We sell home goods online and want a small round mopping robot for flats with hard floors. Most returns in this class are for broken drives, robots stuck in corners and damage in the post.

1. It mops a kitchen or bathroom of up to 10 m² unattended in one run, and frees itself from walls and corners.
2. Its mop carries up to 80 g of water. The robot works on wet floors, in mop water.
3. It runs for 1 hour on a charge, at 3.7 V and a rated 4.5 W. It recharges within 5 hours from the customer's own 5 V USB-C supply, drawing no more than 1 A.
4. It passes under furniture with 75 mm of clearance, and is no wider than 310 mm with its mop.
5. It crosses tile edges of 2 mm.
6. It weighs no more than 700 g dry, which keeps postage down.
7. One control starts and stops it, and a light shows that it is on. It also stops by itself.
8. The mop comes off by hand for washing and goes back on without careful aiming. Twisting it by hand must not harm the drive.
9. It takes a 50 N press of a hand on its top, and a 0.8 m drop in its parcel.
10. We expect to sell 200,000 a year. The factory cost, with mop and charging lead, should stay under 8 US dollars.
11. The maker moulds plastics and assembles small appliances. Its moulds open straight, and the budget allows one side slide in the whole set. The line works by hand with screwdrivers, and nobody there can adjust gears.

# The design

**One motor has to do everything**

The cost aim decides the layout first. The obvious robot has two driven wheels with a motor each, plus sensors to steer by. That means a second motor, a second reduction and a larger driver, and 8 dollars has to cover the cell, mop and lead too. A single motor that only drags a mop is cheapest, but it stays in the first corner it meets.

So I let one motor drive both wheels on a common axle and also turn the mop slowly under the body. When a wall holds the mop, the drive turns the body above it instead. The motor then reverses, and the robot leaves on a new heading. Steering needs no motor or sensor of its own. The controller sees a wall as a step in the motor current.

Motor, cell, board, shell and lid form one core. Only a ring gear, a chassis and the pad turn round it, so no wire crosses a turning joint.

**Keeping grip on a wet floor**

The worst case is a soaked pad. If pad and wheels were fixed at the same height, swollen pile would lift the tyres. I therefore let the chassis float on three pins, 3 mm up and 2 mm down. Pad and chassis press with their own weight, 1.85 N wet, and the core puts 4.8 N on the tyres. The pins reach about 20 mm into the chassis, which also steadies a core that has only two wheels.

I assume friction of 0.6 under the pad and 0.4 under the tyres. The pad drags 0.6 × 1.85 = 1.1 N, and the tyres hold 0.4 × 4.8 = 1.9 N. The spare 0.8 N, at 30 mm from the middle, resists 24 mN m of turning. I estimate the pad's reaction at 9 mN m at 5 rpm. It grows with pad speed, so at 20 rpm it would be about 36 mN m and the robot would run in circles. I choose 5 rpm and accept that it mops mainly by dragging.

**Fitting the drive inside the pad**

Wheels outside the pad would leave unmopped strips or widen the robot. I put them in a 98 mm hole in the pad, on a 60 mm track. At 32 mm across and 10 mm wide, their corners reach 41 mm from the centre. A central shaft for the pad would run through the worm and the gear on the axle, so a ring gear goes round the whole gearbox instead.

The motor is a brushed 280 can. With its shaft it is 59 mm long. Upright, it would leave no height for deck, board and button under 75 mm, so it lies flat. Its one-start worm meshes with two wheels:

- A 36-tooth wheel below it, on the axle, gives 6,000 / 36 = 167 rpm, or 0.28 m/s.
- A 30-tooth wheel beside it leads through three 2:1 stages and a 5:1 ring. That is 1,200:1, or 5 rpm.

Wheel torque in use is 1.1 N × 16 mm = 18 mN m. At its rated 3.5 mN m, and with a worm efficiency of 0.4, the motor gives 3.5 × 36 × 0.4 = 50 mN m. The tyres slip at 31 mN m, so a wall makes them slip before the motor stalls. If the wheels are jammed, a stall gives 12 × 36 × 0.4 = 173 mN m. At the 9 mm pitch radius that is 19 N, which the worm's end bearing must take as thrust in one direction, and the motor's own washer in the other.

Twisting the pad would strip small teeth, so a slip clutch sits at the first gear, where torque is lowest. Three fingers ride over a hexagon at 8 mN m. Forty to one later, that is about 0.3 N m at the pad. Turning the pad on the spot takes about 0.1 N m.

**Materials and moulds**

At 200,000 a year nearly every shape is injection moulded. Shell, lid, gearbox and deck are ABS. The gears and the ring are acetal, which runs greased against ABS and steel. The worm is turned brass, because a moulded one would carry a parting line across its thread. The axle is headed from stainless wire, with a thicker knurled seat for its worm wheel.

Straight-opening moulds rule out true helical worm wheels. I slant each tooth flank only on the side of the mid-plane where the mould can leave it. The one slide goes to the shell, for the charging socket in its wall.

Nobody on the line can adjust gears, so moulded posts and ribs set every centre distance. The large ring needs generous play: 0.4 mm all round on its 89.4 mm journal. I give it module 1 teeth with deep roots so that they cannot wedge.

**Water and electrics**

The wheels run in closed wells, and the bottom cover has drains. The deck is the floor of the dry space, with board and cell on it. The lid's skirt overlaps a lip on the shell, and a clear film closes the button's well. The socket sits 50 mm up.

At 4.5 W the motor draws 1.2 A. A 1.5 Ah 18650 cell lasts 1.5 × 3.7 / 4.5 = 1.2 hours. It lies behind the axle, as a counterweight to the motor and board ahead of it. Charging at 0.5 A takes 3 hours plus the taper.

A small board on the motor's tags brings its connector up through the deck, so no lead runs inside the gearbox. The three leads have plugs of different sizes, which prevents wrong connections.

**Building and opening it**

Pins, motor and gears go into the motor cover from above, and the mounting base closes them in. The wheel set, ring and bottom cover follow from below, held by four screws. Then come deck, board, cell, shell and lid. The chassis hangs on three stainless screws. Four hook-tape patches hold the pad at any angle, and a spigot centres it. For service, pad and chassis come off first, and the lid's screws are reached from below.

**Check against the brief**

1. Room of 10 m²: to be tested. In an hour it sweeps 0.28 × 0.265 × 3,600 = 267 m², but on a random path. Escape from walls and corners is to be tested too. Stopped, the pad resists turning with 0.1 N m and the tyres with at most 1.9 N × 30 mm = 57 mN m, so the core should swing first.
2. Water: missed, until the tyres have a compound that grips in mop water with cleaner. The traction sum holds at 80 g, but not in soapy mop water. Splash protection is to be tested; there is no rated seal, and the socket has no cap. It needs one, and the lid's seam a gasket if drips get in.
3. Run time: met by calculation, 1.2 hours at rated power; the controller stops it when the cell runs low. Charging: about 4 hours at 0.5 A, met by calculation. Customers' supplies are to be tested.
4. Size: met, 65 mm high (limit 75) and about 275 mm over the tufts (limit 310).
5. Tile edges: to be tested. The float covers 2 mm, but the wheels need a run-up to climb it. From a standstill they need a friction well above tan 29° = 0.55, against the 0.4 assumed, so if the run-up fails, the wheels must grow and their tyres grip better.
6. Mass: met. I budget 550 g; the dry loads add up nearer 600 g, under the 700 g allowed.
7. Control: met, with one lit button and the stop at a low cell.
8. Mop: removal and refitting are met by the hook tape. The clutch's slip torque is to be tested.
9. Press and drop: to be tested. Two props under the lid pass a press in the middle to the gearbox. With the robot's own weight, the axle sees 27 N × 7.1 mm on a 3 mm section, about 72 MPa, which stainless bears: annealed 304 yields at about 205 MPa. The lid, a press at its edge and the parcel drop remain open.
10. Cost: not costed. The single motor, collision steering and moulded gears serve it. All parts, drop sensors included, and the assembly time must be priced against the 8 dollars before moulds are ordered.
11. Tooling: met, with one slide. Labour: partly met. Nobody adjusts gears, but the line also needs hand presses, soldering irons, cement and a sewing machine. Motor, wheel set, boards and pad must come ready pressed, soldered or sewn, at a higher price; may the line do the remaining pressing and cementing?

Four weak spots stay open. Below a tyre friction of 1.1 / 4.8 = 0.23 it cannot pull its pad, so it is not for soapy floors. To run straight as well it needs (1.1 + 9 / 30) / 4.8 = 0.29, so before release the tyres need a compound that tests well above that in mop water with cleaner. It cannot sense stairs, and could fall on someone. Before release it needs drop sensors ahead and behind that reverse it in time; their place has to be worked out, with a view past the pad's fringe and no second slide, and they add cost. The model does not yet have either the new tyre compound or the drop sensors. The wheels have no clutch, so forcing them by hand loads the worm teeth. The axle's worm wheel needs a slip clutch, or teeth shown to bear a hand's twist. With the ring at the end of its play, tooth overlap is small, and some robots may run rough. I still have to work out that overlap with moulding tolerances, and cut the 0.4 mm play if the teeth lose contact.

design.py (build123d, millimetres) builds the pieces and their assembly, and ends with product, the parts list, where each made piece names the folder of its shop programs. Its other words: bodies: what moves as one, the first standing still; joins: how the copies of a body hold; joints: a tree, each at 0 in the pose drawn; holds_by: the pair that keeps a setting, or hand, or load; lifted: off the floor for this move; flexible: thin and springy; stops: copies that meet at the end of a range; couples: gears, screws, belts and cables; rolls: how it runs on the floor; cables: drawn only; order: each copy with the way it comes from, and how far; show: about six seconds of the product at work; along: threaded on before the wire is fixed; beside: lies by the product; bends: pressed aside as the other moves; yearly: how many are made in a year; spec: the ratings, loads, sizes and flows of such a product; lead: screwed in along its way; drives: what moves each axis; tools: tool points with their payload. Part 1 of 2:

FILE: design.py
"""Round mopping robot. One motor turns a worm, which drives the two floor wheels and, slowly, through a ring gear, the pad.

The core (gearbox, deck, electrics, shell and lid) is one body and stands on the wheels. The ring gear turns round the gearbox and takes
the chassis and the pad along on three pins. They float on these, press on the floor with their whole weight, and leave the rest to the wheels.
When a wall holds the pad, the pinion walks round the ring and swings the core; the motor then reverses, and it leaves on a new heading.
The pieces on the main axis have their origin where that axis meets the floor.
"""
import math
import random

from build123d import *


# ---- moulding and screws
WALL = 1.6
RIB = 1.0  # at its tip
DRAFT = 1
SKIN_DRAFT = 0.75  # polished outer walls
WINDOW_DRAFT = 3  # where steel shuts on steel
SCREW_D, SCREW_L, SCREW_HEAD_D, SCREW_HEAD_H = 2.6, 10, 4.9, 2.16  # pan-head screw for plastics
PILOT_D, CLEAR_D, BOSS_D, COUNTERBORE_D = 2.1, 3.1, 5.4, 6
LEAD_IN, COLLAR_H = 0.4, 1.8

# ---- shell, bumper and rear trim
RIM_R, RIM_IN_R, TOP_Z, RIM_H = 115, 101, 64, 4
RIM_WALL = 1.3  # of bumper and trim, which the shell backs
LEDGE_Z = TOP_Z - RIM_H
LEDGE_IN_R = 93  # under the lid
SHELL_R = RIM_R - WALL - 0.1
NOTCH_FRONT_Y, NOTCH_REAR_Y, NOTCH_ANGLE, NOTCH_DRAFT = 22, 11.5, 19, 3
SHELL_Z = 15.5  # the lower edge of shell and bumper, behind the pad's fringe
PEG_R, PEG_D, PEG_HOLE_D = 108, 1.5, 2.2
BUMPER_PEGS, TRIM_PEGS = (20, 60, 90, 120, 160), (-5, -60, -90, -120, -175)
SHELL_SCREW_R, SHELL_SCREW_Z = 103.5, 49
SOCKET_X, SOCKET_Z, SOCKET_WALL, SOCKET_SEAT_D, TAG_PITCH = -113.1, 50, 1.8, 11, 2.6  # in the left wall, high and dry

# ---- lid and button
LID_R, LID_DOME, LID_WALL, LID_GAP = 98, 1, 1.5, 0.3
LID_POST_R, LID_RINGS = 80, (29.5, 58.5)  # four screws from under the deck hold the lid
BUTTON_Y, BUTTON_L, BUTTON_W, BUTTON_TOP_Z = 76, 36, 23, 64.4
BUTTON_WALL, BUTTON_PLAY, BUTTON_TRAVEL = 1.4, 0.3, 0.25  # the travel is the switch's own
GUIDE_Z = 62.4  # the lid's guide for the button ends here
FLANGE_TOP_Z, BUTTON_FLANGE = GUIDE_Z - 0.4, 1.2  # free of the lid, which so never holds the switch down
WELL_GROW, MEMBRANE_LAND, MEMBRANE_T = 3 * BUTTON_PLAY + BUTTON_FLANGE, 1.5, 0.2  # a clear film shuts the button's well from below
CROSS_ANGLE, CROSS_ARM, CROSS_ROOT_W, CROSS_TIP_W = 47, 12, 1.1, 2.4
LAMP_HOLE_Y, LAMP_HOLE_D = -7, 1.2

# ---- pad and chassis
PAD_R, PAD_HOLE_R = 116.2, 49  # the robot comes with this one pad
PILE_T, CLOTH_T, BACKING_T, TAPE_W, TAPE_T = 8, 1, 0.5, 6, 0.5  # chenille, tufted through a cloth and quilted to a loop backing
PAD_T = PILE_T + CLOTH_T + BACKING_T  # as it lies under the chassis
ROLL_R, ROLL_D, TUFT_L, TUFT_D = 124, 17, 7, 3.8
FRINGE_REPEATS, TUFTS_A_ROW = 24, 7
PILE_ROWS, PILE_TUFT_L, PILE_TUFT_D = 10, 5, 5.2
CHASSIS_Z, CHASSIS_WALL, CHASSIS_R, OPENING_R, SPIGOT_Z = PAD_T, 1.2, 109.5, 47.3, 6
CHASSIS_TOP_Z = CHASSIS_Z + CHASSIS_WALL
HOOK_R, HOOK_L, HOOK_W, HOOK_T, HOOKS = 84, 40, 25, 0.8, 4  # patches of hook tape, sunk flush in the chassis
FLOAT_UP, FLOAT_DOWN = 3, 2  # the pad follows tile edges, and the floor as its pile swells or mats

# ---- gears
PRESSURE_ANGLE = 20
MODULE, BACKLASH, FACE, GEAR_GAP = 0.5, 0.1, 3.5, 0.5
AXLE_TEETH, AXLE_FACE, SIDE_TEETH, SIDE_FACE = 36, 6, 30, 4
SMALL_TEETH, LARGE_TEETH = 20, 40  # three stages of 2 to 1
RING_MODULE, RING_BACKLASH, RING_TEETH, PINION_TEETH = 1, 0.3, 100, 20  # with deep roots, so that the ring's play never wedges the teeth
WORM_PITCH_D, WORM_L, WORM_BORE, WORM_ROOT_W = 6, 14, 2, 0.4
WORM_D, WORM_ROOT_D, WORM_LEAD = WORM_PITCH_D + 2 * MODULE, WORM_PITCH_D - 2.5 * MODULE, math.pi * MODULE
SIDE_PITCH_R, LARGE_PITCH_R = MODULE * SIDE_TEETH / 2, MODULE * LARGE_TEETH / 2
STAGE_ZS = [37 - k * (FACE + GEAR_GAP) for k in range(3)]  # the train steps down toward the ring
GEAR_HUB_D, GEAR_BORE = 5, 2.15
PIN_D, PIN_L, PIN_PRESS_D, PIN_ZS = 2, 22, 1.97, (21, 21, 21, 16)  # ISO 2338, pressed to the floor of blind holes
# Slip clutch: three fingers of the drive gear lie on a hexagon of the side worm wheel, and ride over its corners at 8 mN m, 0.3 N m at the pad
CLUTCH_AF, CLUTCH_H, FINGER_W, FINGER_T = 6, 1.4, 3.2, 1

# ---- wheels and motor
WHEEL_D, WHEEL_W, TRACK, HUB_R, TREADS, TYRE_STRETCH = 32, 10, 60, 13.5, 24, 0.3
AXLE_D, AXLE_L, AXLE_Y, AXLE_Z, AXLE_SEAT_D, AXLE_PRESS = 3, TRACK + WHEEL_W - 2 * WALL, -5, WHEEL_D / 2, 3.2, 0.03
AXLE_GEAR_L, AXLE_GEAR_D, KNURL_L = 8, 4, 6  # the worm wheel has a thicker seat, and passes the wheels' knurls freely
MOTOR_D, MOTOR_FLATS, MOTOR_L, MOTOR_CAP = 24.2, 18.3, 30.8, 6  # can size 280
MOTOR_SHAFT_D, MOTOR_SHAFT_L, MOTOR_BOSS_D, MOTOR_BOSS_H, MOTOR_TAB_X, MOTOR_TAB_L = 2, 26, 8, 2, 8, 4
MOTOR_Y, MOTOR_Z = AXLE_Y + 12, AXLE_Z + (MODULE * AXLE_TEETH + WORM_PITCH_D) / 2
MOTOR_TOP_Z = MOTOR_Z + MOTOR_FLATS / 2
WORM_Y = MOTOR_Y - MOTOR_BOSS_H - 0.5
CRADLE_YS = (MOTOR_Y + 4, MOTOR_Y + 22)
STEADY_W, STEADY_L, STEADY_END = 5, 5.4, 1.5  # the worm's outer bearing; its closed end takes the thrust
STEADY_Y = MOTOR_Y - MOTOR_SHAFT_L - 0.2 - STEADY_END

# ---- gearbox
BOTTOM_Z, BOTTOM_R, RETAINER_R = 4, 44.4, 46.5
FLOOR_Z, TRAY_R, TRAY_TOP_Z = 13.6, 44.7, 20.4
FLOOR_TOP_Z = FLOOR_Z + WALL
SKIRT_Z, SKIRT_R, BASE_R, BASE_TOP_Z = TRAY_TOP_Z + 0.6, TRAY_R + 0.45, 50.8, 44.4
BASE_Z = BASE_TOP_Z - WALL
WELL_R, WELL_HALF = WHEEL_D / 2 + 1.2, WHEEL_W / 2 + 1
SEAT_X = TRACK / 2 - WELL_HALF - WALL / 2 - 0.3
GEARBOX_SCREWS = [(20, 27), (-20, 27), (-27, -29), (27, -29)]
BASE_SCREWS = [(36, 18), (-36, 18), (-36, -12), (36, -12)]
COVER_PEGS = [(-SEAT_X, 18), (SEAT_X, 18)]
DRAINS, DRAIN_L, DRAIN_W = [(-14, AXLE_Y), (14, AXLE_Y), (0, 28), (0, -30)], 14, 3
VENTS, VENT_D = [(-18, 14), (18, 14), (-22, 0), (24, 2)], 8

# ---- ring gear: an acetal drum that runs, greased, on the motor cover's wall and on six lands of the mounting base, between two flanges
RING_Z, RING_TOP_Z, RING_FACE, RING_BORE_R, RING_WALL, RING_PLAY = FLOOR_Z + 0.1, BASE_Z - 0.3, 7.5, 51.6, 1.1, 0.4
SHELF_Z, ROOF_R, LANDS, LAND_W, LAND_H = TRAY_TOP_Z - WALL, 53, 6, 8, 3
PINION_Z, PINION_FACE = TRAY_TOP_Z + 0.4, 7.6
# Its three drive pins hang in towers of the chassis. The bores are oval, so that unlike shrinkage cannot bind them
DRIVE_PIN_R, DRIVE_PIN_Z, DRIVE_PIN_PLAY, DRIVE_PIN_DRAFT, LUG_T, TOWER_D, TOWER_OVAL = 58, 15.2, 0.25, 0.55, 2.2, 9, 0.6
LUG_SPREAD = 24  # degrees to each side: the pins' lugs fan out along the thin drum, to bear the torque of their screws
PAD_SCREW_HEAD_D = 7  # the chassis hangs on these heads when the robot is lifted

# ---- deck and electrics
DECK_Z, DECK_T, DECK_R, DECK_RIB_H = 49.2, 1.8, 111.4, 6
DECK_TOP_Z = DECK_Z + DECK_T
SOCKET_NOTCH_X, SOCKET_NOTCH_W = -88, 15
CELL_D, CELL_L, CELL_Y, CELL_Z = 18.4, 68, -74, 46  # 18650 with its protection board
STRAP_W, STRAP_SCREW, STRAP_Z = 14, 13.4, 53.6
FOAM_L, FOAM_W, FOAM_T, FOAM_GAP = 12, 12, 4, 2.7
BOARD_L, BOARD_W, BOARD_T, BOARD_Y, BOARD_Z, BOARD_CORNER = 54, 40, 1.6, 66, 53.6, 2
BOARD_TOP_Z = BOARD_Z + BOARD_T
BOARD_SCREWS, BOARD_SCREW_D = [(-23, 10), (23, 10)], 2.9
BOARD_PEGS, BOARD_PEG_D = [(-24, -7), (24, -10)], 2.4
SWITCH_AT, SWITCH_W, SWITCH_H, SWITCH_BODY_H, PLUNGER_D = (0, BUTTON_Y - BOARD_Y), 6, 4.3, 3.5, 3.5
SWITCH_LEGS = [(x, y) for x in (-3.25, 3.25) for y in (-2.25, 2.25)]
MEMBRANE_Z = BOARD_TOP_Z + SWITCH_H
# JST side-entry headers: x on the board, poles, pitch, width beyond the outer pins, height, pins behind the mouth, body depth, hole
CELL_PORT = (12, 3, 2.5, 2.45, 6.1, 9.2, 7, 0.95)  # XH
MOTOR_PORT = (-6, 2, 2.5, 2.45, 6.1, 9.2, 7, 1.0)  # XH
CHARGE_PORT = (-20, 2, 2, 1.95, 4.8, 6.25, 5, 0.75)  # PH
PLUG_OUT = 2.5
# The motor board stands on the motor's tags and brings their socket up through the deck, so that no lead lies in the gearbox
CARD_W, CARD_T, CARD_LOW, CARD_HIGH, CARD_PORT_X, TAG_SLOT = 22, 1.2, -4, DECK_TOP_Z - MOTOR_Z, 4.5, (0.8, 2.9)
CARD_Y = MOTOR_Y + MOTOR_L + MOTOR_BOSS_H + CARD_T
HATCH_Y, HATCH_L, HATCH_W = CARD_Y - 2.7, CARD_W + 2, 11.4

# ---- charging lead
COIL_R, CORD_D, COIL_TURNS, LEAD_AT, LEAD_TURN = 22, 2.6, 2.5, (151, -120), 3
CORD_Z, BARREL_Y, USB_Y = 3.2, 26, 32  # how high the cord leaves the plugs, and how far from the coil's middle

LOW, HIGH = (Align.CENTER, Align.CENTER, Align.MIN), (Align.CENTER, Align.CENTER, Align.MAX)


def lean(height, angle=DRAFT):
    """How far a drafted wall leans over a height."""
    return abs(height) * math.tan(math.radians(angle))


def polar(r, angle):
    return r * math.cos(math.radians(angle)), r * math.sin(math.radians(angle))


def circle_of(r, count, start=0):
    return [polar(r, start + 360 * k / count) for k in range(count)]


def heading(a, b):
    return math.degrees(math.atan2(b[1] - a[1], b[0] - a[0]))


SHELL_SCREWS, LID_POSTS, DRIVE_PINS = circle_of(SHELL_SCREW_R, 4, 45), circle_of(LID_POST_R, 4, 45), circle_of(DRIVE_PIN_R, 3, 45)
STRAP_SCREWS = [(0, CELL_Y - STRAP_SCREW), (0, CELL_Y + STRAP_SCREW)]

# The four gear shafts: side worm wheel with the drive gear, two double idlers, compound gear.
SPUR_STEP = MODULE * (SMALL_TEETH + LARGE_TEETH) / 2
SHAFT_1 = (SIDE_PITCH_R + WORM_PITCH_D / 2, AXLE_Y)
SHAFT_2 = tuple(a + b for a, b in zip(SHAFT_1, polar(SPUR_STEP, -75)))
SHAFT_4 = (0, -RING_MODULE * (RING_TEETH - PINION_TEETH) / 2)
KNEE = math.degrees(math.acos(math.dist(SHAFT_2, SHAFT_4) / 2 / SPUR_STEP))
SHAFT_3 = tuple(a + b for a, b in zip(SHAFT_4, polar(SPUR_STEP, heading(SHAFT_4, SHAFT_2) - KNEE)))
SHAFTS = [SHAFT_1, SHAFT_2, SHAFT_3, SHAFT_4]
SIDE_WHEEL_Z = MOTOR_Z - SIDE_FACE / 2
POST_TOPS = [SIDE_WHEEL_Z, *STAGE_ZS[1:], PINION_Z]
GEAR_TOPS = [z + FACE for z in (STAGE_ZS[0], *STAGE_ZS)]


def meshed(turn, at, to):
    """The angle at which a small gear at `to` meshes with a large one at `at`."""
    way = heading(at, to)
    return (way + 180 - (180 - (way - turn) * LARGE_TEETH) / SMALL_TEETH) % (360 / SMALL_TEETH)


TURN_3 = meshed(0, SHAFT_4, SHAFT_3)
TURN_2 = meshed(TURN_3, SHAFT_3, SHAFT_2)
TURN_1 = meshed(TURN_2, SHAFT_2, SHAFT_1)
TOOTH_SHIFT = math.radians(TURN_1) * SIDE_PITCH_R
WORM_TURN = -(WORM_Y - AXLE_Y + TOOTH_SHIFT) * 360 / WORM_LEAD % 360
AXLE_GEAR_TURN = math.degrees((TOOTH_SHIFT + 0.75 * WORM_LEAD) / (MODULE * AXLE_TEETH / 2))


# ---------------------------------------------------------------- features that many pieces share

def turned(points, mode=Mode.ADD, rounds=()):
    """Revolves a profile of (r, z) about Z; rounds: (corner's index, radius)."""
    with BuildSketch(Plane.XZ, mode=Mode.PRIVATE) as profile:
        Polygon(*points, align=None)
        for k, radius in rounds:
            fillet(profile.vertices().sort_by_distance((*points[k], 0))[0], radius)
    return revolve(profile.sketch, Axis.Z, mode=mode)


def ring_wall(r_in, r_out, root, tip):
    """A round rib with these radii at its tip, drafted on both sides."""
    more = lean(tip - root, DRAFT * 0.6)
    return turned([(r_in - more, root), (r_out + more, root), (r_out, tip), (r_in, tip)])


def bosses(places, d, root, tip, mode=Mode.ADD, draft=DRAFT):
    """Drafted posts of diameter d at their tips; subtracted, they are cored holes."""
    radii = (d / 2 + lean(tip - root, draft), d / 2)
    with Locations(*[(x, y, min(root, tip)) for x, y in places]):
        return Cone(*(radii if tip > root else radii[::-1]), abs(tip - root), align=LOW, mode=mode)


def pin_holes(places, d, mouth, end, lead_in=0.0):
    """Straight holes that pins form, from the mouth to the end."""
    with Locations(*[Location((x, y, mouth), (0 if end > mouth else 180, 0, 0)) for x, y in places]):
        Cylinder(d / 2, abs(end - mouth), align=LOW, mode=Mode.SUBTRACT)
        if lead_in:
            Cone(d / 2 + lead_in, d / 2, lead_in, align=LOW, mode=Mode.SUBTRACT)


def pilots(places, mouth, end):
    """Slightly tapered holes for the tapping screws, each with a lead-in."""
    r, depth = PILOT_D / 2, abs(end - mouth)
    more = lean(depth / 2, 0.6)
    with Locations(*[Location((x, y, mouth), (0 if end > mouth else 180, 0, 0)) for x, y in places]):
        Cone(r + more, r - more, depth, align=LOW, mode=Mode.SUBTRACT)
        Cone(r + more + 0.3, r - more, 0.3 + 2 * more, align=LOW, mode=Mode.SUBTRACT)


def boss_seats(places, mouth, floor):
    """Pockets with a lead-in that locate the screw bosses of the next piece."""
    bosses(places, BOSS_D + 0.3, mouth, floor, Mode.SUBTRACT)
    pin_holes(places, BOSS_D + 0.3, mouth, mouth + math.copysign(LEAD_IN, floor - mouth), 0.3)


def collars(places, floor, up=1):
    """Low rings with such pockets."""
    bosses(places, BOSS_D + 3, floor, floor + up * COLLAR_H)
    boss_seats(places, floor + up * COLLAR_H, floor)


def window(centre, length, width, corner, mouth, end):
    """A drafted opening that narrows from its mouth."""
    with BuildSketch(Plane.XY.offset(mouth), mode=Mode.PRIVATE) as outline:
        with Locations(centre):
            RectangleRounded(length, width, corner)
    extrude(outline.sketch, abs(end - mouth), dir=(0, 0, 1 if end > mouth else -1), taper=DRAFT, mode=Mode.SUBTRACT)


def ribs(lines, root, tip, t=RIB, mode=Mode.ADD, draft=DRAFT):
    """Straight drafted ribs, t thick at their tips, each from one point to another."""
    more = 2 * lean(tip - root, draft)
    with BuildSketch(Plane.XY.offset(root), mode=Mode.PRIVATE) as plan:
        for a, b in lines:
            with Locations(((a[0] + b[0]) / 2, (a[1] + b[1]) / 2)):
                Rectangle(math.dist(a, b) + more, t + more, rotation=heading(a, b))
    return extrude(plan.sketch, abs(tip - root), dir=(0, 0, 1 if tip > root else -1), taper=draft, mode=mode)


def spokes(r0, r1, count, start=0):
    return list(zip(circle_of(r0, count, start), circle_of(r1, count, start)))


def arch(x0, x1, y, z, r, mouth, end_draft=DRAFT):
    """A drafted vault along X: round about (y, z) with radius r, and open toward the height mouth."""
    up, (side, rise) = (1 if z > mouth else -1), polar(r, 1.5 * DRAFT)
    foot = side + lean(abs(z - mouth) + rise, 1.5 * DRAFT)
    with BuildPart(mode=Mode.PRIVATE) as vault:
        with BuildSketch(Plane.YZ.offset(x0 - 1)):
            with BuildLine():
                ThreePointArc((y - side, z + up * rise), (y, z + up * r), (y + side, z + up * rise))
                Polyline((y + side, z + up * rise), (y + foot, mouth), (y - foot, mouth), (y - side, z + up * rise))
            make_face()
        extrude(amount=x1 - x0 + 2)
        ribs([((x0, y), (x1, y))], mouth, z + up * (r + 0.1), 3 * r, Mode.INTERSECT, end_draft)
    return vault.part


def gear_outline(module, teeth, backlash, inner=False, turns=(0, 0)):
    """Involute teeth with the first on +X. inner: the outline of a ring's gaps; turns: of the rising and the falling flanks."""
    pitch, angle = module * teeth / 2, math.radians(PRESSURE_ANGLE)
    base = pitch * math.cos(angle)
    root, tip = (pitch - 0.9 * module, pitch + 1.4 * module) if inner else (pitch - 1.25 * module, pitch + module)
    thick = math.pi * module / 2 + (backlash if inner else -backlash) / 2

    def half(r):
        roll = math.acos(min(base / r, 1))
        return math.degrees(thick / 2 / pitch + math.tan(angle) - angle - math.tan(roll) + roll)

    flank, step = (root, (root + tip) / 2, tip), 360 / teeth
    edges = []
    for k in range(teeth):
        rising, falling = ([polar(r, k * step + side * half(r) + turn) for r in flank[::-side]] for side, turn in zip((-1, 1), turns))
        edges += [Edge.make_three_point_arc(*rising), Edge.make_line(rising[-1], falling[0]), Edge.make_three_point_arc(*falling),
                  Edge.make_line(falling[-1], polar(root, (k + 1) * step - half(root) + turns[0]))]
    return Face(Wire(edges))


def helix_lead(teeth):
    """The lead of a worm wheel's teeth, which slant as the worm's thread does."""
    return math.pi * WORM_PITCH_D * teeth


def worm_wheel_teeth(teeth, middle, face):
    """Each flank slants with the worm's thread on that side of the mid-plane where the mould can leave it, and is straight on the other."""
    turn = 360 * SIDE_FACE / 2 / helix_lead(teeth)
    loft([gear_outline(MODULE, teeth, BACKLASH / 2, turns=turns).moved(Pos(0, 0, middle + z))  # the worm's groove gives the rest of the backlash
          for z, turns in ((-face / 2, (0, -turn)), (0, (0, 0)), (face / 2, (turn, 0)))], ruled=True)


def gear_pocket(r_in, r_out, mouth, floor):
    """The round groove that cores out a gear between hub and rim."""
    more = lean(floor - mouth)
    return turned([(r_in, mouth), (r_out, mouth), (r_out - more, floor), (r_in + more, floor)], Mode.SUBTRACT, [(2, 0.45), (3, 0.45)])


def rim_sector(y, side, inset=0.0):
    """All that lies ahead of (side 1) or behind (side -1) the notches' edges, which meet the rim's outside at y."""
    far, slope = RIM_R + 15, math.tan(math.radians(NOTCH_ANGLE))
    apex = y + math.sqrt(RIM_R ** 2 - y ** 2) * slope + side * inset
    with BuildSketch(Plane.XY.offset(TOP_Z + 1), mode=Mode.PRIVATE) as plan:
        Polygon(*[(-far, apex - far * slope), (0, apex), (far, apex - far * slope), (far, side * far), (-far, side * far)][::side], align=None)
    return Solid.extrude(plan.sketch.face(), (0, -side * lean(TOP_Z, NOTCH_DRAFT), -TOP_Z))


def button_outline(z, grow):
    with BuildSketch(Plane.XY.offset(z), mode=Mode.PRIVATE) as outline:
        with Locations((0, BUTTON_Y)):
            SlotOverall(BUTTON_L + 2 * grow, BUTTON_W + 2 * grow)
    return outline.sketch


def button_prism(grow, low, high, flare=1):
    """The button's outline, larger by grow at its top; it widens downward, or narrows with flare -1."""
    return loft([button_outline(low, grow + flare * lean(high - low)), button_outline(high, grow)], ruled=True, mode=Mode.PRIVATE)


def cross_outline(z, grow):
    """The lit cross in the button: four arms that widen outward to round ends."""
    root, tip, arm = CROSS_ROOT_W / 2 + grow, CROSS_TIP_W / 2 + grow, CROSS_ARM + grow
    with BuildSketch(Plane.XY.offset(z), mode=Mode.PRIVATE) as outline:
        with Locations((0, BUTTON_Y)):
            for angle in (CROSS_ANGLE, -CROSS_ANGLE):
                Polygon((-arm, -tip), (0, -root), (arm, -tip), (arm, tip), (0, root), (-arm, tip), align=None, rotation=angle)
        fillet(outline.vertices().sort_by_distance((0, BUTTON_Y, 0))[-8:], 0.9 + grow)
    return outline.sketch


def motor_outline(plane, grow=0.0):
    with BuildSketch(plane, mode=Mode.PRIVATE) as outline:
        Circle(MOTOR_D / 2 + grow)
        Rectangle(2 * MOTOR_D, MOTOR_FLATS + 2 * min(grow, 0), mode=Mode.INTERSECT)
    return outline.sketch


def port_pins(port):
    x, poles, pitch, _, _, behind, _, _ = port
    return [(x + (k - (poles - 1) / 2) * pitch, behind - BOARD_W / 2) for k in range(poles)]


def card_pins():
    return [(CARD_PORT_X - x + MOTOR_PORT[0], CARD_HIGH - MOTOR_PORT[5]) for x, _ in port_pins(MOTOR_PORT)]


def on_board(places):
    return [(x, y + BOARD_Y) for x, y in places]


# ---------------------------------------------------------------- the outside

def make_lid():
    edge_z, under = LEDGE_Z + LID_GAP, TOP_Z - LID_WALL
    crown, rib_z = TOP_Z + LID_DOME, under - 1.2
    with BuildPart() as lid:
        with BuildSketch(Plane.XZ) as profile:
            with BuildLine():
                Bezier((0, crown), (LID_R / 2, crown), (LID_R, TOP_Z))
                Polyline((LID_R, TOP_Z), (LID_R + lean(TOP_Z - edge_z), edge_z), (LID_R - WALL + lean(under - edge_z), edge_z), (LID_R - WALL, under))
                Bezier((0, crown - LID_WALL), (LID_R / 2, crown - LID_WALL), (LID_R - WALL, under))
                Line((0, crown), (0, crown - LID_WALL))
            make_face()
            fillet(profile.vertices().sort_by_distance((LID_R, TOP_Z, 0))[0], 0.6)
        revolve(axis=Axis.Z)
        in_wall = TOP_Z - 0.5
        for r in LID_RINGS:
            ring_wall(r, r + RIB, in_wall, rib_z)
        ribs(spokes(LID_RINGS[0] + 0.5, LID_RINGS[1] + 0.5, 6) + spokes(LID_RINGS[1] + 0.5, LID_R - 8, 2), in_wall, rib_z)
        bosses(LID_POSTS, BOSS_D, in_wall, DECK_TOP_Z)
        pilots(LID_POSTS, DECK_TOP_Z, under + 0.7)  # cored into the wall, against sink marks
        add(button_prism(WELL_GROW + MEMBRANE_LAND + 0.07, MEMBRANE_Z + MEMBRANE_T, in_wall, -1))  # the button's well
        add(button_prism(WELL_GROW, MEMBRANE_Z + MEMBRANE_T, GUIDE_Z), mode=Mode.SUBTRACT)
        add(button_prism(BUTTON_PLAY, GUIDE_Z, in_wall), mode=Mode.SUBTRACT)
        loft([button_outline(GUIDE_Z, BUTTON_PLAY + LEAD_IN), button_outline(GUIDE_Z + LEAD_IN, BUTTON_PLAY)], ruled=True, mode=Mode.SUBTRACT)
        loft([button_outline(in_wall, BUTTON_PLAY), button_outline(crown, BUTTON_PLAY + 1)], ruled=True, mode=Mode.SUBTRACT)
    return lid.part


def make_button():
    foot_z, under = FLANGE_TOP_Z - BUTTON_FLANGE, BUTTON_TOP_Z - BUTTON_WALL
    with BuildPart() as button:
        add(button_prism(0, FLANGE_TOP_Z, BUTTON_TOP_Z))
        fillet(button.edges().group_by(Axis.Z)[-1], 0.5)
        extrude(button_outline(foot_z, BUTTON_PLAY + BUTTON_FLANGE), BUTTON_FLANGE)  # trapped under the lid
        add(button_prism(-BUTTON_WALL + 0.2, foot_z, under), mode=Mode.SUBTRACT)
        extrude(cross_outline(under, 0.08), BUTTON_WALL, mode=Mode.SUBTRACT)
        pin_holes([(0, BUTTON_Y + LAMP_HOLE_Y)], LAMP_HOLE_D, BUTTON_TOP_Z, under)
    return button.part


def make_light_guide():
    top = BUTTON_TOP_Z - BUTTON_WALL
    under = top - BUTTON_WALL
    with BuildPart() as guide:
        with BuildSketch(Plane.XY.offset(under)):
            with Locations((0, BUTTON_Y)):
                SlotOverall(BUTTON_L - 3 * BUTTON_WALL, BUTTON_W - 2 * BUTTON_WALL + 0.2)
        extrude(amount=BUTTON_WALL)
        extrude(cross_outline(top, 0), BUTTON_WALL)
        bosses([(0, BUTTON_Y)], 3, under, MEMBRANE_Z + MEMBRANE_T)  # presses the switch through the membrane
    return guide.part


def make_button_membrane():
    with BuildPart() as membrane:  # self-adhesive: it keeps drips off the board, and the button in the lid
        with BuildSketch():
            SlotOverall(*(size + 2 * (WELL_GROW + MEMBRANE_LAND) for size in (BUTTON_L, BUTTON_W)))
        extrude(amount=MEMBRANE_T)
    return membrane.part


def socket_seat(reach):
    """The spot face and the hole with two flats for the M8 x 0.75 panel socket, from `reach` outside the wall."""
    face = Plane.YZ.offset(SOCKET_X).shift_origin((SOCKET_X, 0, SOCKET_Z))
    with BuildPart(mode=Mode.PRIVATE) as seat:
        with BuildSketch(face):
            Circle(SOCKET_SEAT_D / 2)
        extrude(amount=-reach)
        with BuildSketch(face):
            Circle(4.1)
            Rectangle(9, 7.5, mode=Mode.INTERSECT)
        extrude(amount=SOCKET_WALL)
    return seat.part


def make_shell():
    under, foot = LEDGE_Z - WALL, SHELL_R + lean(LEDGE_Z - SHELL_Z, SKIN_DRAFT)
    nut_x, nut_z = SOCKET_X + SOCKET_WALL, SOCKET_Z - 6.5
    with BuildPart() as shell:
        turned([(LEDGE_IN_R, under), (SHELL_R - WALL, under), (foot - WALL, SHELL_Z + LEAD_IN), (foot - WALL + LEAD_IN, SHELL_Z), (foot, SHELL_Z),
                (SHELL_R, LEDGE_Z), (LEDGE_IN_R, LEDGE_Z)], rounds=[(1, 0.5), (5, 0.5)])
        ring_wall(LEDGE_IN_R + 0.6, LEDGE_IN_R + 0.6 + RIB, LEDGE_Z, LEDGE_Z + 1.2)  # splash lip under the lid
        bosses(SHELL_SCREWS, BOSS_D, under, SHELL_SCREW_Z)
        ribs(spokes(SHELL_SCREW_R, SHELL_R - 1, 4, 45), under, DECK_TOP_Z + 0.5)
        ribs(spokes(LEDGE_IN_R + 4, SHELL_R - 1, 8, 22.5), under, under - 3)
        pilots(SHELL_SCREWS, SHELL_SCREW_Z, under)
        pin_holes([polar(PEG_R, a) for a in BUMPER_PEGS + TRIM_PEGS], PEG_HOLE_D, LEDGE_Z, under, 0.3)
        with BuildSketch(Plane.XY.offset(nut_z)):  # a flat for the socket's nut
            with Locations((nut_x, 0)):
                Rectangle(1.2, 13, align=(Align.MAX, Align.CENTER))
        extrude(amount=under - nut_z)
        add(socket_seat(1), mode=Mode.SUBTRACT)
    return shell.part


def rim_room():
    """The hollow under bumper and trim."""
    inner, outer, top = RIM_IN_R + RIM_WALL, RIM_R - RIM_WALL, TOP_Z - RIM_WALL
    return turned([(inner - lean(top - LEDGE_Z), LEDGE_Z), (outer + lean(top - LEDGE_Z), LEDGE_Z), (outer, top), (inner, top)], Mode.PRIVATE)


def make_bumper():
    inner, top = RIM_R - RIM_WALL, TOP_Z - RIM_WALL
    with BuildPart() as bumper:
        turned([(RIM_IN_R - lean(RIM_H), LEDGE_Z), (inner + lean(top - LEDGE_Z), LEDGE_Z), (inner + lean(top - SHELL_Z), SHELL_Z),
                (RIM_R + lean(TOP_Z - SHELL_Z, SKIN_DRAFT), SHELL_Z), (RIM_R, TOP_Z), (RIM_IN_R, TOP_Z)], rounds=[(4, 0.8), (5, 0.5)])
        add(rim_sector(NOTCH_FRONT_Y, 1), mode=Mode.INTERSECT)
        add(rim_room() - rim_sector(NOTCH_FRONT_Y, -1, -RIM_WALL), mode=Mode.SUBTRACT)
        bosses([polar(PEG_R, a) for a in BUMPER_PEGS], PEG_D, top, LEDGE_Z - WALL - 0.6)
    return bumper.part


def make_rear_trim():
    with BuildPart() as trim:
        turned([(RIM_IN_R - lean(RIM_H), LEDGE_Z), (RIM_R + lean(RIM_H), LEDGE_Z), (RIM_R, TOP_Z), (RIM_IN_R, TOP_Z)], rounds=[(2, 0.8), (3, 0.5)])
        add(rim_sector(NOTCH_REAR_Y, -1), mode=Mode.INTERSECT)
        add(rim_room() - rim_sector(NOTCH_REAR_Y, 1, -RIM_WALL), mode=Mode.SUBTRACT)
        bosses([polar(PEG_R, a) for a in TRIM_PEGS], PEG_D, TOP_Z - RIM_WALL, LEDGE_Z - WALL - 0.6)
    return trim.part


def pad_layer(thickness):
    with BuildPart() as layer:
        with BuildSketch():
            Circle(PAD_R)
            Circle(PAD_HOLE_R, mode=Mode.SUBTRACT)
        extrude(amount=thickness)
    return layer.part


def make_pad_cloth():
    return pad_layer(CLOTH_T)


def make_pad_backing():
    return pad_layer(BACKING_T)


def make_tuft(d, length):
    with BuildPart() as tuft:
        with BuildSketch():
            RegularPolygon(d / 2, 13)  # a twist of yarn
        extrude(amount=length, taper=7)
    return tuft.part


def make_pad_pile():
    """Chenille over the whole face: the yarn's dense roots, and rings of tufts in a pattern that repeats."""
    scatter, span, pitch = random.Random(2).uniform, 360 / FRINGE_REPEATS, (PAD_R - PAD_HOLE_R) / PILE_ROWS
    rows = [(r, round(math.radians(span) * r / pitch)) for r in (PAD_HOLE_R + (k + 0.5) * pitch for k in range(PILE_ROWS))]
    roots = [(*polar(r + scatter(-0.6, 0.6), (k + 0.5 + scatter(-0.08, 0.08)) * span / count), PILE_TUFT_L) for r, count in rows for k in range(count)]
    tuft = make_tuft(PILE_TUFT_D, PILE_TUFT_L)
    with BuildPart() as repeat:
        with BuildSketch(Plane.XZ):
            with Locations((PAD_HOLE_R, PILE_TUFT_L)):
                Rectangle(PAD_R - PAD_HOLE_R, PILE_T - PILE_TUFT_L, align=(Align.MIN, Align.MIN))
        revolve(axis=Axis.Z, revolution_arc=span)
        with Locations(*[Location(root, (180, 0, 0)) for root in roots]):
            add(tuft, clean=False)
    return Compound([Rot(0, 0, k * span) * repeat.solid() for k in range(FRINGE_REPEATS)])


def make_pad_fringe():
    """Chenille tape, sewn round the pad's edge: a roll with rows of tufts, in a pattern that repeats."""
    scatter, span, middle = random.Random(4).uniform, 360 / FRINGE_REPEATS, ROLL_D / 2
    tuft = make_tuft(TUFT_D, TUFT_L)
    roots = [Rot(0, 0, (k + 0.5 + row % 2 / 2 + scatter(-0.2, 0.2)) * span / TUFTS_A_ROW) * Pos(ROLL_R, 0, middle) * Rot(0, 90 - rise + scatter(-4, 4), 0)
             * Pos(0, 0, middle - 0.6) * Rot(scatter(-40, 40), scatter(-18, 18), 0) * Pos(0, 0, scatter(-2.2, -1))
             for row, rise in enumerate(range(-24, 109, 22)) for k in range(TUFTS_A_ROW)]
    with BuildPart() as repeat:
        with BuildSketch(Plane.XZ):
            with Locations((ROLL_R, middle)):
                Circle(middle + 0.2)
            with Locations((PAD_R, 0)):
                Rectangle(ROLL_R - PAD_R, PAD_T, align=(Align.MIN, Align.MIN))
                Rectangle(2 * ROLL_D, 2 * ROLL_D, align=(Align.MIN, Align.MIN), mode=Mode.INTERSECT)
            with Locations((PAD_R - TAPE_W, PAD_T)):  # the tape's heading, stitched through all layers
                Rectangle(TAPE_W + 1, TAPE_T, align=(Align.MIN, Align.MIN))
        revolve(axis=Axis.Z, revolution_arc=span)
        with Locations(*roots):
            add(tuft, clean=False)
    return Compound([Rot(0, 0, k * span) * repeat.solid() for k in range(FRINGE_REPEATS)])


# ---------------------------------------------------------------- what turns with the pad

def make_hook_tape():
    with BuildPart() as tape:
        with BuildSketch():
            RectangleRounded(HOOK_L, HOOK_W, 3)
        extrude(amount=HOOK_T)
    return tape.part


def hook_patches(z, grow):
    with BuildSketch(Plane.XY.offset(z), mode=Mode.PRIVATE) as patches:
        with PolarLocations(HOOK_R, HOOKS):
            RectangleRounded(HOOK_L + 2 * grow, HOOK_W + 2 * grow, 3 + grow)
    return patches.sketch


def make_chassis():
    """A light disc that lies flat on the pad. Its spigot enters the pad's hole, and so centres it at any angle."""
    top, wall, rim_z, rib_z, hub_z = CHASSIS_TOP_Z, CHASSIS_WALL, SHELL_Z + FLOAT_DOWN, CHASSIS_TOP_Z + 3, SHELF_Z - FLOAT_UP
    ledge_z, tower_z = DRIVE_PIN_Z + FLOAT_DOWN, RING_TOP_Z - LUG_T - FLOAT_UP - 0.3
    with BuildPart() as chassis:
        turned([(OPENING_R, SPIGOT_Z), (OPENING_R + wall - 0.5, SPIGOT_Z), (OPENING_R + wall, SPIGOT_Z + 1.5), (OPENING_R + wall + 0.05, CHASSIS_Z),
                (CHASSIS_R, CHASSIS_Z), (CHASSIS_R - 0.1, rim_z), (CHASSIS_R - wall + 0.1, rim_z), (CHASSIS_R - wall, top),
                (OPENING_R + wall + 0.1, top), (OPENING_R + wall, hub_z), (OPENING_R + 0.1, hub_z)])
        ribs(spokes(OPENING_R + 0.8, CHASSIS_R - 0.7, 12, 15), top, rib_z)
        extrude(hook_patches(top, 0.5 + wall), HOOK_T)
        extrude(hook_patches(CHASSIS_Z, 0.5), HOOK_T, mode=Mode.SUBTRACT)
        bosses(DRIVE_PINS, TOWER_D, top, tower_z)
        bosses(DRIVE_PINS, PAD_SCREW_HEAD_D + TOWER_OVAL, CHASSIS_Z, ledge_z, Mode.SUBTRACT)
        for place in DRIVE_PINS:
            sections = []
            for z, flare in ((ledge_z, 0), (tower_z - LEAD_IN, 0), (tower_z, 2 * LEAD_IN)):
                bore = BOSS_D + 2 * lean(z - DRIVE_PIN_Z, DRIVE_PIN_DRAFT) + DRIVE_PIN_PLAY + flare
                with BuildSketch(Plane.XY.offset(z), mode=Mode.PRIVATE) as section:
                    with Locations(place):
                        SlotOverall(bore + TOWER_OVAL, bore, rotation=heading((0, 0), place))
                sections.append(section.sketch)
            loft(sections, ruled=True, mode=Mode.SUBTRACT)
    return chassis.part


def ring_bore(z):
    return RING_BORE_R + lean(z - TRAY_TOP_Z - RING_FACE, 0.55)


def make_ring_gear():
    shelf, teeth_top, bore = TRAY_TOP_Z, TRAY_TOP_Z + RING_FACE, TRAY_R + RING_PLAY
    mouth, foot = ring_bore(RING_TOP_Z), bore - lean(shelf - RING_Z, 0.55)
    outside = mouth + RING_WALL
    lug_root, nose = outside - 0.4, BOSS_D / 3
    with BuildPart() as ring:
        turned([(foot, RING_Z), (foot + 1.3, RING_Z), (bore + 1.3, SHELF_Z), (outside - lean(RING_TOP_Z - SHELF_Z, 0.55), SHELF_Z), (outside, RING_TOP_Z),
                (mouth + LEAD_IN, RING_TOP_Z), (mouth, RING_TOP_Z - LEAD_IN), (RING_BORE_R, teeth_top), (OPENING_R + 1, teeth_top), (OPENING_R + 1, shelf),
                (bore + LEAD_IN, shelf), (bore, shelf - LEAD_IN)])
        extrude(gear_outline(RING_MODULE, RING_TEETH, RING_BACKLASH, inner=True).moved(Pos(0, 0, shelf)), RING_FACE, mode=Mode.SUBTRACT)
        with BuildSketch(Plane.XY.offset(RING_TOP_Z)):  # the pins' lugs
            with PolarLocations(0, len(DRIVE_PINS), 45):
                Polygon(polar(lug_root, -LUG_SPREAD), (DRIVE_PIN_R + nose, -nose), (DRIVE_PIN_R + nose, nose), polar(lug_root, LUG_SPREAD), align=None)
            Circle(lug_root, mode=Mode.SUBTRACT)
        extrude(amount=-LUG_T, taper=DRAFT)
        bosses(DRIVE_PINS, BOSS_D, RING_TOP_Z, DRIVE_PIN_Z, draft=DRIVE_PIN_DRAFT)
        bosses(DRIVE_PINS, 2.8, RING_TOP_Z, DRIVE_PIN_Z + SCREW_L - 1, Mode.SUBTRACT, DRIVE_PIN_DRAFT)
        pilots(DRIVE_PINS, DRIVE_PIN_Z, DRIVE_PIN_Z + SCREW_L)
    return ring.part


# ---------------------------------------------------------------- the gearbox

def wheel_well(side, grow, mouth):
    return arch(side * TRACK / 2 - WELL_HALF - grow, side * TRACK / 2 + WELL_HALF + grow, AXLE_Y, AXLE_Z, WELL_R + grow, mouth)


def make_motor_cover():
    top, spigot = FLOOR_TOP_Z, SKIRT_Z + 2
    foot, slot_x, cheek = TRAY_R - lean(TRAY_TOP_Z - FLOOR_Z, 0.55), AXLE_GEAR_L / 2 + 0.2, STEADY_W / 2 + 0.75
    with BuildPart() as cover:
        turned([(0, FLOOR_Z), (foot, FLOOR_Z), (TRAY_R, TRAY_TOP_Z), (TRAY_R - 0.05, spigot - LEAD_IN),
                (TRAY_R - LEAD_IN, spigot), (TRAY_R - WALL + 0.1, spigot), (foot - WALL, top), (0, top)])
        ribs([((0, 5 - TRAY_R), (0, -TRAY_R - 1))], spigot, TRAY_TOP_Z, RING_MODULE * PINION_TEETH + 4, Mode.SUBTRACT)  # lets the pinion out
        for side in (-1, 1):
            add(wheel_well(side, WALL - 0.1, top))
        add(arch(-SEAT_X, SEAT_X, AXLE_Y, AXLE_Z, AXLE_SEAT_D / 2 + WALL, top))
        # the motor's cradle: a wall at each end, notched for the bosses, and two saddles
        front, rear = MOTOR_Y - 0.8, MOTOR_Y + MOTOR_L + 1
        ribs([((-9, front), (9, front)), ((-6.3, rear), (6.3, rear))], top, MOTOR_Z + 1, 1.2)
        ribs([((-14, y), (14, y)) for y in CRADLE_YS], top, MOTOR_Z - 0.5, 1.2)
        extrude(motor_outline(Plane.XZ.offset(-MOTOR_Y).shift_origin((0, MOTOR_Y, MOTOR_Z)), 0.1), -MOTOR_L, mode=Mode.SUBTRACT)
        for y in (front, rear):
            add(arch(-1.5, 1.5, 0, MOTOR_Z + 0.05, MOTOR_BOSS_D / 2 + 0.05, MOTOR_Z + 2).moved(Location((0, y, 0), (0, 0, 90))), mode=Mode.SUBTRACT)
        # the pillar of the worm's bearing: two cheeks, a back and a seat
        back, mouth = STEADY_Y - 0.7, STEADY_Y + STEADY_L - 0.2
        ribs([((x, back), (x, mouth)) for x in (-cheek, cheek)] + [((-cheek - 0.6, back), (cheek + 0.6, back))], top, MOTOR_Z + 2, 1.2)
        ribs([((0, back), (0, mouth))], top, MOTOR_Z - STEADY_W / 2, 1.2)
        for at, z in zip(SHAFTS, POST_TOPS):
            bosses([at], GEAR_HUB_D + 0.4, top, z)
        ribs([(SHAFT_4, (0, 1 - TRAY_R))], top, TRAY_TOP_Z - 1, WALL)
        for at, z, floor in zip(SHAFTS, POST_TOPS, PIN_ZS):
            pin_holes([at], PIN_PRESS_D, z, floor, LEAD_IN)
        bosses(SHAFTS[1:3], 2.8, FLOOR_Z, PIN_ZS[1] - WALL, Mode.SUBTRACT)
        for side in (-1, 1):
            add(wheel_well(side, 0, FLOOR_Z), mode=Mode.SUBTRACT)
        add(arch(-TRACK / 2, TRACK / 2, AXLE_Y, AXLE_Z - 0.1, AXLE_SEAT_D / 2, FLOOR_Z), mode=Mode.SUBTRACT)
        ribs([((0, AXLE_Y - 9.9), (0, AXLE_Y + 9.9))], AXLE_Z + 4, FLOOR_Z, 2 * slot_x, Mode.SUBTRACT, WINDOW_DRAFT)
        collars(GEARBOX_SCREWS, top)
        pin_holes(GEARBOX_SCREWS, CLEAR_D, top, FLOOR_Z)
        pin_holes(COVER_PEGS, 2.2, FLOOR_Z, top, 0.3)
    return cover.part


def make_bottom_cover():
    """Its flange keeps the ring gear on. Water that creeps along the axle drains from the bays, and the worm wheel has a walled pocket."""
    top, foot, under = BOTTOM_Z + WALL, BOTTOM_R - lean(FLOOR_Z - BOTTOM_Z), FLOOR_Z - WALL
    inner_x, saddle_z, ends = AXLE_GEAR_L / 2 + 1.3, AXLE_Z - AXLE_D / 2 - 0.15, (AXLE_Y - 11.5, AXLE_Y + 11.5)
    with BuildPart() as cover:
        turned([(0, BOTTOM_Z), (foot, BOTTOM_Z), (BOTTOM_R, under), (RETAINER_R, under), (RETAINER_R, FLOOR_Z), (BOTTOM_R - WALL, FLOOR_Z), (foot - WALL, top), (0, top)],
               rounds=[(1, 1.5), (6, 0.5)])
        ribs([((x, -22), (x, COVER_PEGS[0][1])) for x in (-SEAT_X, SEAT_X)], top, FLOOR_Z, WALL - 0.3)
        ribs([((x, ends[0]), (x, ends[1])) for x in (-inner_x, inner_x)] + [((-SEAT_X, y), (SEAT_X, y)) for y in ends], top, FLOOR_Z, WALL - 0.3)
        ribs([((x, AXLE_Y - 1.3), (x, AXLE_Y + 1.3)) for x in (-SEAT_X, -inner_x, inner_x, SEAT_X)], FLOOR_Z, saddle_z, WALL - 0.4)  # close the axle's seats
        bosses(GEARBOX_SCREWS, COUNTERBORE_D + 2.2, top, FLOOR_Z)
        bosses(COVER_PEGS, 2.6, top, FLOOR_Z)
        bosses(COVER_PEGS, 2, FLOOR_Z, FLOOR_TOP_Z)
        bosses(GEARBOX_SCREWS, COUNTERBORE_D - 0.4, BOTTOM_Z, under, Mode.SUBTRACT)
        pin_holes(GEARBOX_SCREWS, CLEAR_D, FLOOR_Z, under)
        with BuildSketch(Plane.XY.offset(BOTTOM_Z)):
            with Locations((-TRACK / 2, AXLE_Y), (TRACK / 2, AXLE_Y)):
                RectangleRounded(2 * WELL_HALF, 27, 1)
            with Locations(*DRAINS):
                SlotOverall(DRAIN_L, DRAIN_W, rotation=90)
            with Locations((0, ends[0] + 3.2)):  # the pocket's own weep hole
                Circle(DRAIN_W / 2)
        extrude(amount=WALL, mode=Mode.SUBTRACT)
    return cover.part


def make_mounting_base():
    land_z, foam_y, foam_z = BASE_Z - LAND_H, sum(CRADLE_YS) / 2, MOTOR_TOP_Z + FOAM_GAP
    land_r = ring_bore(BASE_Z - LAND_H / 2) - RING_PLAY
    with BuildPart(mode=Mode.PRIVATE) as lands:
        turned([(BASE_R - 0.5, land_z), (BASE_R, land_z), (land_r, land_z + 0.8), (land_r, BASE_Z), (BASE_R - 0.5, BASE_Z)])
        ribs(spokes(BASE_R - 3, BASE_R + 3, LANDS, 30), BASE_Z, land_z, LAND_W, Mode.INTERSECT)
    with BuildPart(mode=Mode.PRIVATE) as skirt:
        ring_wall(SKIRT_R, SKIRT_R + 1.2, BASE_Z, SKIRT_Z)
        for angle, width in ((90, HATCH_L + 3), (-81, 38)):  # gaps in the skirt, for the motor board and for the last two gears
            ribs(spokes(SKIRT_R - 7, SKIRT_R + 2, 1, angle), SKIRT_Z, BASE_Z, width, Mode.SUBTRACT)
    with BuildPart() as base:
        turned([(0, BASE_Z), (BASE_R - WALL - 0.05, BASE_Z), (BASE_R - WALL, land_z), (BASE_R - 0.05, land_z), (BASE_R, BASE_Z), (ROOF_R, BASE_Z), (ROOF_R, BASE_TOP_Z),
                (0, BASE_TOP_Z)])
        add(lands.part)
        add(skirt.part)
        bosses(BASE_SCREWS, BOSS_D, BASE_TOP_Z, DECK_Z)
        bosses(BASE_SCREWS, BOSS_D, BASE_Z, DECK_TOP_Z - SCREW_L - 0.5)
        pilots(BASE_SCREWS, DECK_Z, DECK_TOP_Z - SCREW_L - 0.5)
        bosses(GEARBOX_SCREWS, BOSS_D, BASE_Z, FLOOR_TOP_Z)
        pilots(GEARBOX_SCREWS, FLOOR_TOP_Z, FLOOR_TOP_Z + SCREW_L)
        bosses(GEARBOX_SCREWS, 3.2, BASE_TOP_Z, FLOOR_TOP_Z + SCREW_L - 1, Mode.SUBTRACT)
        for at, z, floor in zip(SHAFTS, GEAR_TOPS, PIN_ZS):
            bosses([at], GEAR_HUB_D, BASE_Z, z + 0.4)
            pin_holes([at], GEAR_BORE, z + 0.4, floor + PIN_L + 0.4, 0.6)
        bosses(SHAFTS[3:], 2.4, BASE_TOP_Z, PIN_ZS[3] + PIN_L + 0.4 + WALL, Mode.SUBTRACT)
        ribs([((-6, y), (6, y)) for y in CRADLE_YS], BASE_Z, MOTOR_TOP_Z + 0.1, 1.2)  # with the next rib, they keep the worm in mesh
        ribs([((-2, STEADY_Y + STEADY_L / 2), (2, STEADY_Y + STEADY_L / 2))], BASE_Z, MOTOR_Z + STEADY_W / 2 + 0.05, WALL)
        ribs([((0, foam_y - FOAM_W / 2 - 0.5), (0, foam_y + FOAM_W / 2 + 0.5))], BASE_Z, foam_z, FOAM_L + 1)  # seat of the foam pad
        window((0, foam_y), FOAM_L - 2, FOAM_W - 2, 1, BASE_TOP_Z, foam_z + WALL)
        window((0, HATCH_Y), HATCH_L, HATCH_W, 1.5, BASE_Z, BASE_TOP_Z)
        pin_holes(VENTS, VENT_D, BASE_TOP_Z, BASE_Z)
    return base.part


def make_worm_bearing():
    with BuildPart() as bearing:
        Box(STEADY_W, STEADY_W, STEADY_L, align=LOW)
        chamfer(bearing.edges().filter_by(Axis.Z), 0.8)
        pin_holes([(0, 0)], GEAR_BORE, STEADY_L, STEADY_END, 0.3)
    return bearing.part


def make_worm():
    flank = math.tan(math.radians(PRESSURE_ANGLE))
    root, out = WORM_ROOT_D / 2, WORM_D / 2 + 0.2
    narrow, wide = WORM_ROOT_W / 2, WORM_ROOT_W / 2 + (out - root) * flank
    with BuildPart() as groove:
        with BuildLine() as path:
            Helix(WORM_LEAD, WORM_LEAD, WORM_PITCH_D / 2)
        with BuildSketch(Plane.XZ):
            Polygon((root, -narrow), (out, -wide), (out, wide), (root, narrow), align=None)
        sweep(path=path.line, is_frenet=True)
    with BuildPart() as worm:
        Cylinder(WORM_D / 2, WORM_L, align=LOW, rotation=(0, 0, 45))
        pin_holes([(0, 0)], WORM_BORE, WORM_L, 0)
        for k in range(-1, math.ceil(WORM_L / WORM_LEAD) + 1):
            with Locations((0, 0, k * WORM_LEAD)):
                add(groove.part, clean=False, mode=Mode.SUBTRACT)
    return worm.part


def make_axle_worm_wheel():
    half, rim = AXLE_GEAR_L / 2, MODULE * AXLE_TEETH / 2 - 2.2
    with BuildPart() as wheel:
        worm_wheel_teeth(AXLE_TEETH, 0, AXLE_FACE)
        for side in (-1, 1):
            gear_pocket(3.7, rim, side * AXLE_FACE / 2, side * WALL / 2)
            bosses([(0, 0)], 7, side * AXLE_FACE / 2, side * half)
        pin_holes([(0, 0)], AXLE_GEAR_D - AXLE_PRESS, -half, KNURL_L / 2, 0.3)
        pin_holes([(0, 0)], AXLE_D + 0.3, half, KNURL_L / 2)  # this lip stops on the axle's shoulder
    return wheel.part

def make_side_worm_wheel():
    top, corner_r = STAGE_ZS[0] - SIDE_WHEEL_Z, CLUTCH_AF / math.sqrt(3)
    with BuildPart() as wheel:
        worm_wheel_teeth(SIDE_TEETH, SIDE_FACE / 2, SIDE_FACE)
        bosses([(0, 0)], 2 * (corner_r + FINGER_T + 0.7), SIDE_FACE, WALL, Mode.SUBTRACT)
        with BuildSketch(Plane.XY.offset(WALL)):
            RegularPolygon(corner_r, 6, rotation=30)
        extrude(amount=CLUTCH_H)
        extrude(wheel.faces().filter_by_position(Axis.Z, WALL + CLUTCH_H, WALL + CLUTCH_H).filter_by(Plane.XY)[0], 0.8, taper=30)
        bosses([(0, 0)], GEAR_HUB_D - 0.4, WALL + CLUTCH_H, top)
        pin_holes([(0, 0)], GEAR_BORE, 0, top, 0.3)
    return wheel.part


def make_drive_gear():
    reach = STAGE_ZS[0] - SIDE_WHEEL_Z - WALL - 0.3
    inner = CLUTCH_AF / 2 + lean(CLUTCH_H - 0.3, 0.55)
    with BuildPart() as gear:
        extrude(gear_outline(MODULE, SMALL_TEETH, BACKLASH), FACE)
        ribs(spokes(inner, inner + FINGER_T, 3), 0, -reach, FINGER_W - 0.2, draft=0.55)
        gear_pocket(2, 3.2, FACE, FACE - 1.8)
        pin_holes([(0, 0)], GEAR_BORE, 0, FACE, 0.3)
    return gear.part


def make_idler_gear():
    step = FACE + GEAR_GAP
    with BuildPart() as gear:
        extrude(gear_outline(MODULE, SMALL_TEETH, BACKLASH), step)
        extrude(gear_outline(MODULE, LARGE_TEETH, BACKLASH).moved(Pos(0, 0, step)), FACE)
        gear_pocket(GEAR_HUB_D / 2, LARGE_PITCH_R - 2, step + FACE, step + WALL)
        pin_holes([(0, 0)], GEAR_BORE, 0, step + FACE, 0.3)
    return gear.part


def make_compound_gear():
    step, top = PINION_FACE, GEAR_TOPS[3] - PINION_Z
    with BuildPart() as gear:
        extrude(gear_outline(RING_MODULE, PINION_TEETH, RING_BACKLASH), step)
        extrude(gear_outline(MODULE, LARGE_TEETH, BACKLASH).moved(Pos(0, 0, step)), top - step)
        gear_pocket(GEAR_HUB_D / 2, RING_MODULE * PINION_TEETH / 2 - 3, 0, step - 0.4)
        gear_pocket(GEAR_HUB_D / 2, LARGE_PITCH_R - 2, top, step + 1.4)
        pin_holes([(0, 0)], GEAR_BORE, 0, top, 0.3)
    return gear.part


def axle_profile():
    """(r, z) from one end to the other: the thicker middle seat has a lead-in at each side."""
    r, seat, half = AXLE_D / 2, AXLE_GEAR_D / 2, AXLE_L / 2
    side = [(seat, KNURL_L / 2 - 0.2), (seat - 0.2, KNURL_L / 2), (r, KNURL_L / 2), (r, half - LEAD_IN), (r - LEAD_IN, half), (0, half)]
    return [(a, -z) for a, z in side[::-1]] + side


def make_axle():
    with BuildPart() as axle:  # knurled under the worm wheel and both hubs
        turned(axle_profile())
    return axle.part


def make_wheel_hub():
    half, more = WHEEL_W / 2, lean(WHEEL_W / 2)
    with BuildPart() as hub:
        side = [(3.3, half), (3.3 + more, WALL / 2), (HUB_R - WALL - more, WALL / 2), (HUB_R - WALL, half),
                (HUB_R - 0.4, half), (HUB_R, half - 0.8), (HUB_R, 1.8), (HUB_R + 0.55, 0.9)]
        turned([(0, half), *side, (HUB_R + 0.6, 0), *[(r, -z) for r, z in side[::-1]], (0, -half)])
        for way in (-1, 1):
            ribs(spokes(3, HUB_R - 1, 6), way * WALL / 2, way * (half - 1))
        pin_holes([(0, 0)], AXLE_D - AXLE_PRESS, -half, half - WALL, 0.3)  # blind: it stops on the axle's end
    return hub.part


def make_tyre():
    half, r, bore = WHEEL_W / 2, WHEEL_D / 2, HUB_R - TYRE_STRETCH
    with BuildPart() as tyre:
        side = [(r - 0.8, half), (bore, half), (bore, 1.85), (bore + 0.55, 0.95)]
        turned([(r, half - 0.8), *side, (bore + 0.6, 0), *[(a, -z) for a, z in side[::-1]], (r, 0.8 - half)])
        with BuildSketch():
            with PolarLocations(r, TREADS, 180 / TREADS):
                Circle(0.6)
        extrude(amount=half, both=True, mode=Mode.SUBTRACT)
    return tyre.part


# ---------------------------------------------------------------- deck and electrics

def cell_trough(grow, mouth):
    return arch(-CELL_L / 2 - 0.6 - grow, CELL_L / 2 + 0.6 + grow, CELL_Y, CELL_Z + 0.2, CELL_D / 2 + 0.2 + grow, mouth)


def make_deck():
    """The floor of the dry room under the lid. It joins shell and lid to the gearbox."""
    top, rib_z, ring_r = DECK_TOP_Z, DECK_Z - DECK_RIB_H, RING_BORE_R + 4
    screws, pegs = on_board(BOARD_SCREWS), on_board(BOARD_PEGS)
    with BuildPart() as deck:
        turned([(0, DECK_Z), (DECK_R - WALL, DECK_Z), (DECK_R - WALL + 0.1, rib_z), (DECK_R - 0.1, rib_z), (DECK_R, DECK_Z), (DECK_R, top - LEAD_IN),
                (DECK_R - LEAD_IN, top), (0, top)])
        ring_wall(ring_r, ring_r + 1.2, DECK_Z, rib_z)
        ring_wall(11.4, 12.6, DECK_Z, BASE_TOP_Z + 0.3)  # passes a press on the lid to the gearbox
        ribs(spokes(ring_r + 0.6, DECK_R - 0.9, 8, 22.5), DECK_Z, rib_z + 0.5, 1.2)
        edge = BOARD_L / 2 + 2.5
        ribs([((x, CELL_Y + STRAP_SCREW), (x, BOARD_Y + BOARD_W / 2)) for x in (-edge, edge)], top, top + 4, 1.2)
        ribs([((x, -5), (x, 5)) for x in (-12, 12)], top, TOP_Z + LID_DOME - LID_WALL - 0.3, 1.2)  # prop the lid's middle
        collars(BASE_SCREWS, DECK_Z, -1)
        collars(LID_POSTS, top)
        bosses(SHELL_SCREWS, BOSS_D + 3.2, DECK_Z, SHELL_SCREW_Z - WALL)
        boss_seats(SHELL_SCREWS, top, SHELL_SCREW_Z)
        pin_holes(BASE_SCREWS + LID_POSTS + SHELL_SCREWS, CLEAR_D, top, SHELL_SCREW_Z - WALL)
        add(cell_trough(WALL, DECK_Z))
        for places, z in ((STRAP_SCREWS, STRAP_Z), (screws, BOARD_Z)):
            bosses(places, BOSS_D, top, z)
            bosses(places, BOSS_D, DECK_Z, z + WALL - SCREW_L)
            pilots(places, z, z + WALL - SCREW_L)
        add(cell_trough(0, top), mode=Mode.SUBTRACT)
        bosses(pegs + on_board([SWITCH_AT]), 3.4, top, BOARD_Z)
        bosses(pegs, BOARD_PEG_D - 0.4, BOARD_Z, BOARD_TOP_Z + 0.4)
        window((0, HATCH_Y), HATCH_L, HATCH_W, 1.5, DECK_Z, top)
        window((SOCKET_NOTCH_X - 15, 0), 30, SOCKET_NOTCH_W, 2, rib_z, top)
        ribs([((x, y - 3), (x, y + 3)) for x in (17, 22) for y in (-30, 0)], top, top + 4, 1.2)  # clips for the cell's leads
        ribs([((-73, y), (-67, y)) for y in (-1.65, 1.65)], top, top + 4, 1.2)  # and for the socket's
    return deck.part


def strap_profile(rise):
    """The strap's section, raised from its underside."""
    crown, end = CELL_Z + CELL_D / 2 + FOAM_GAP - STRAP_Z, STRAP_SCREW + 3.6
    side = [(end, rise), (8.4 + rise * 0.85, rise), (7.4 + rise * 0.85, crown + rise)]
    return side + [(-y, z) for y, z in side[::-1]]


def make_cell_strap():
    with BuildPart() as strap:
        with BuildSketch(Plane.YZ):
            Polygon(*strap_profile(WALL), *strap_profile(0)[::-1], align=None)
        extrude(amount=STRAP_W, both=True)
        ribs([((0, -20), (0, 20))], 0, 8, STRAP_W, Mode.INTERSECT)
        pin_holes([(0, -STRAP_SCREW), (0, STRAP_SCREW)], CLEAR_D, WALL, 0)
    return strap.part


def make_foam_pad():
    with BuildPart() as foam:
        with BuildSketch():
            RectangleRounded(FOAM_L, FOAM_W, 1)
        extrude(amount=FOAM_T)
    return foam.part


def make_board():
    with BuildPart() as board:
        with BuildSketch():
            RectangleRounded(BOARD_L, BOARD_W, BOARD_CORNER)
            holes = [(BOARD_SCREWS, BOARD_SCREW_D), (BOARD_PEGS, BOARD_PEG_D), ([(x + SWITCH_AT[0], y + SWITCH_AT[1]) for x, y in SWITCH_LEGS], 1.1)]
            for places, d in holes + [(port_pins(port), port[-1]) for port in (CELL_PORT, MOTOR_PORT, CHARGE_PORT)]:
                with Locations(*places):
                    Circle(d / 2, mode=Mode.SUBTRACT)
        extrude(amount=BOARD_T)
    return board.part
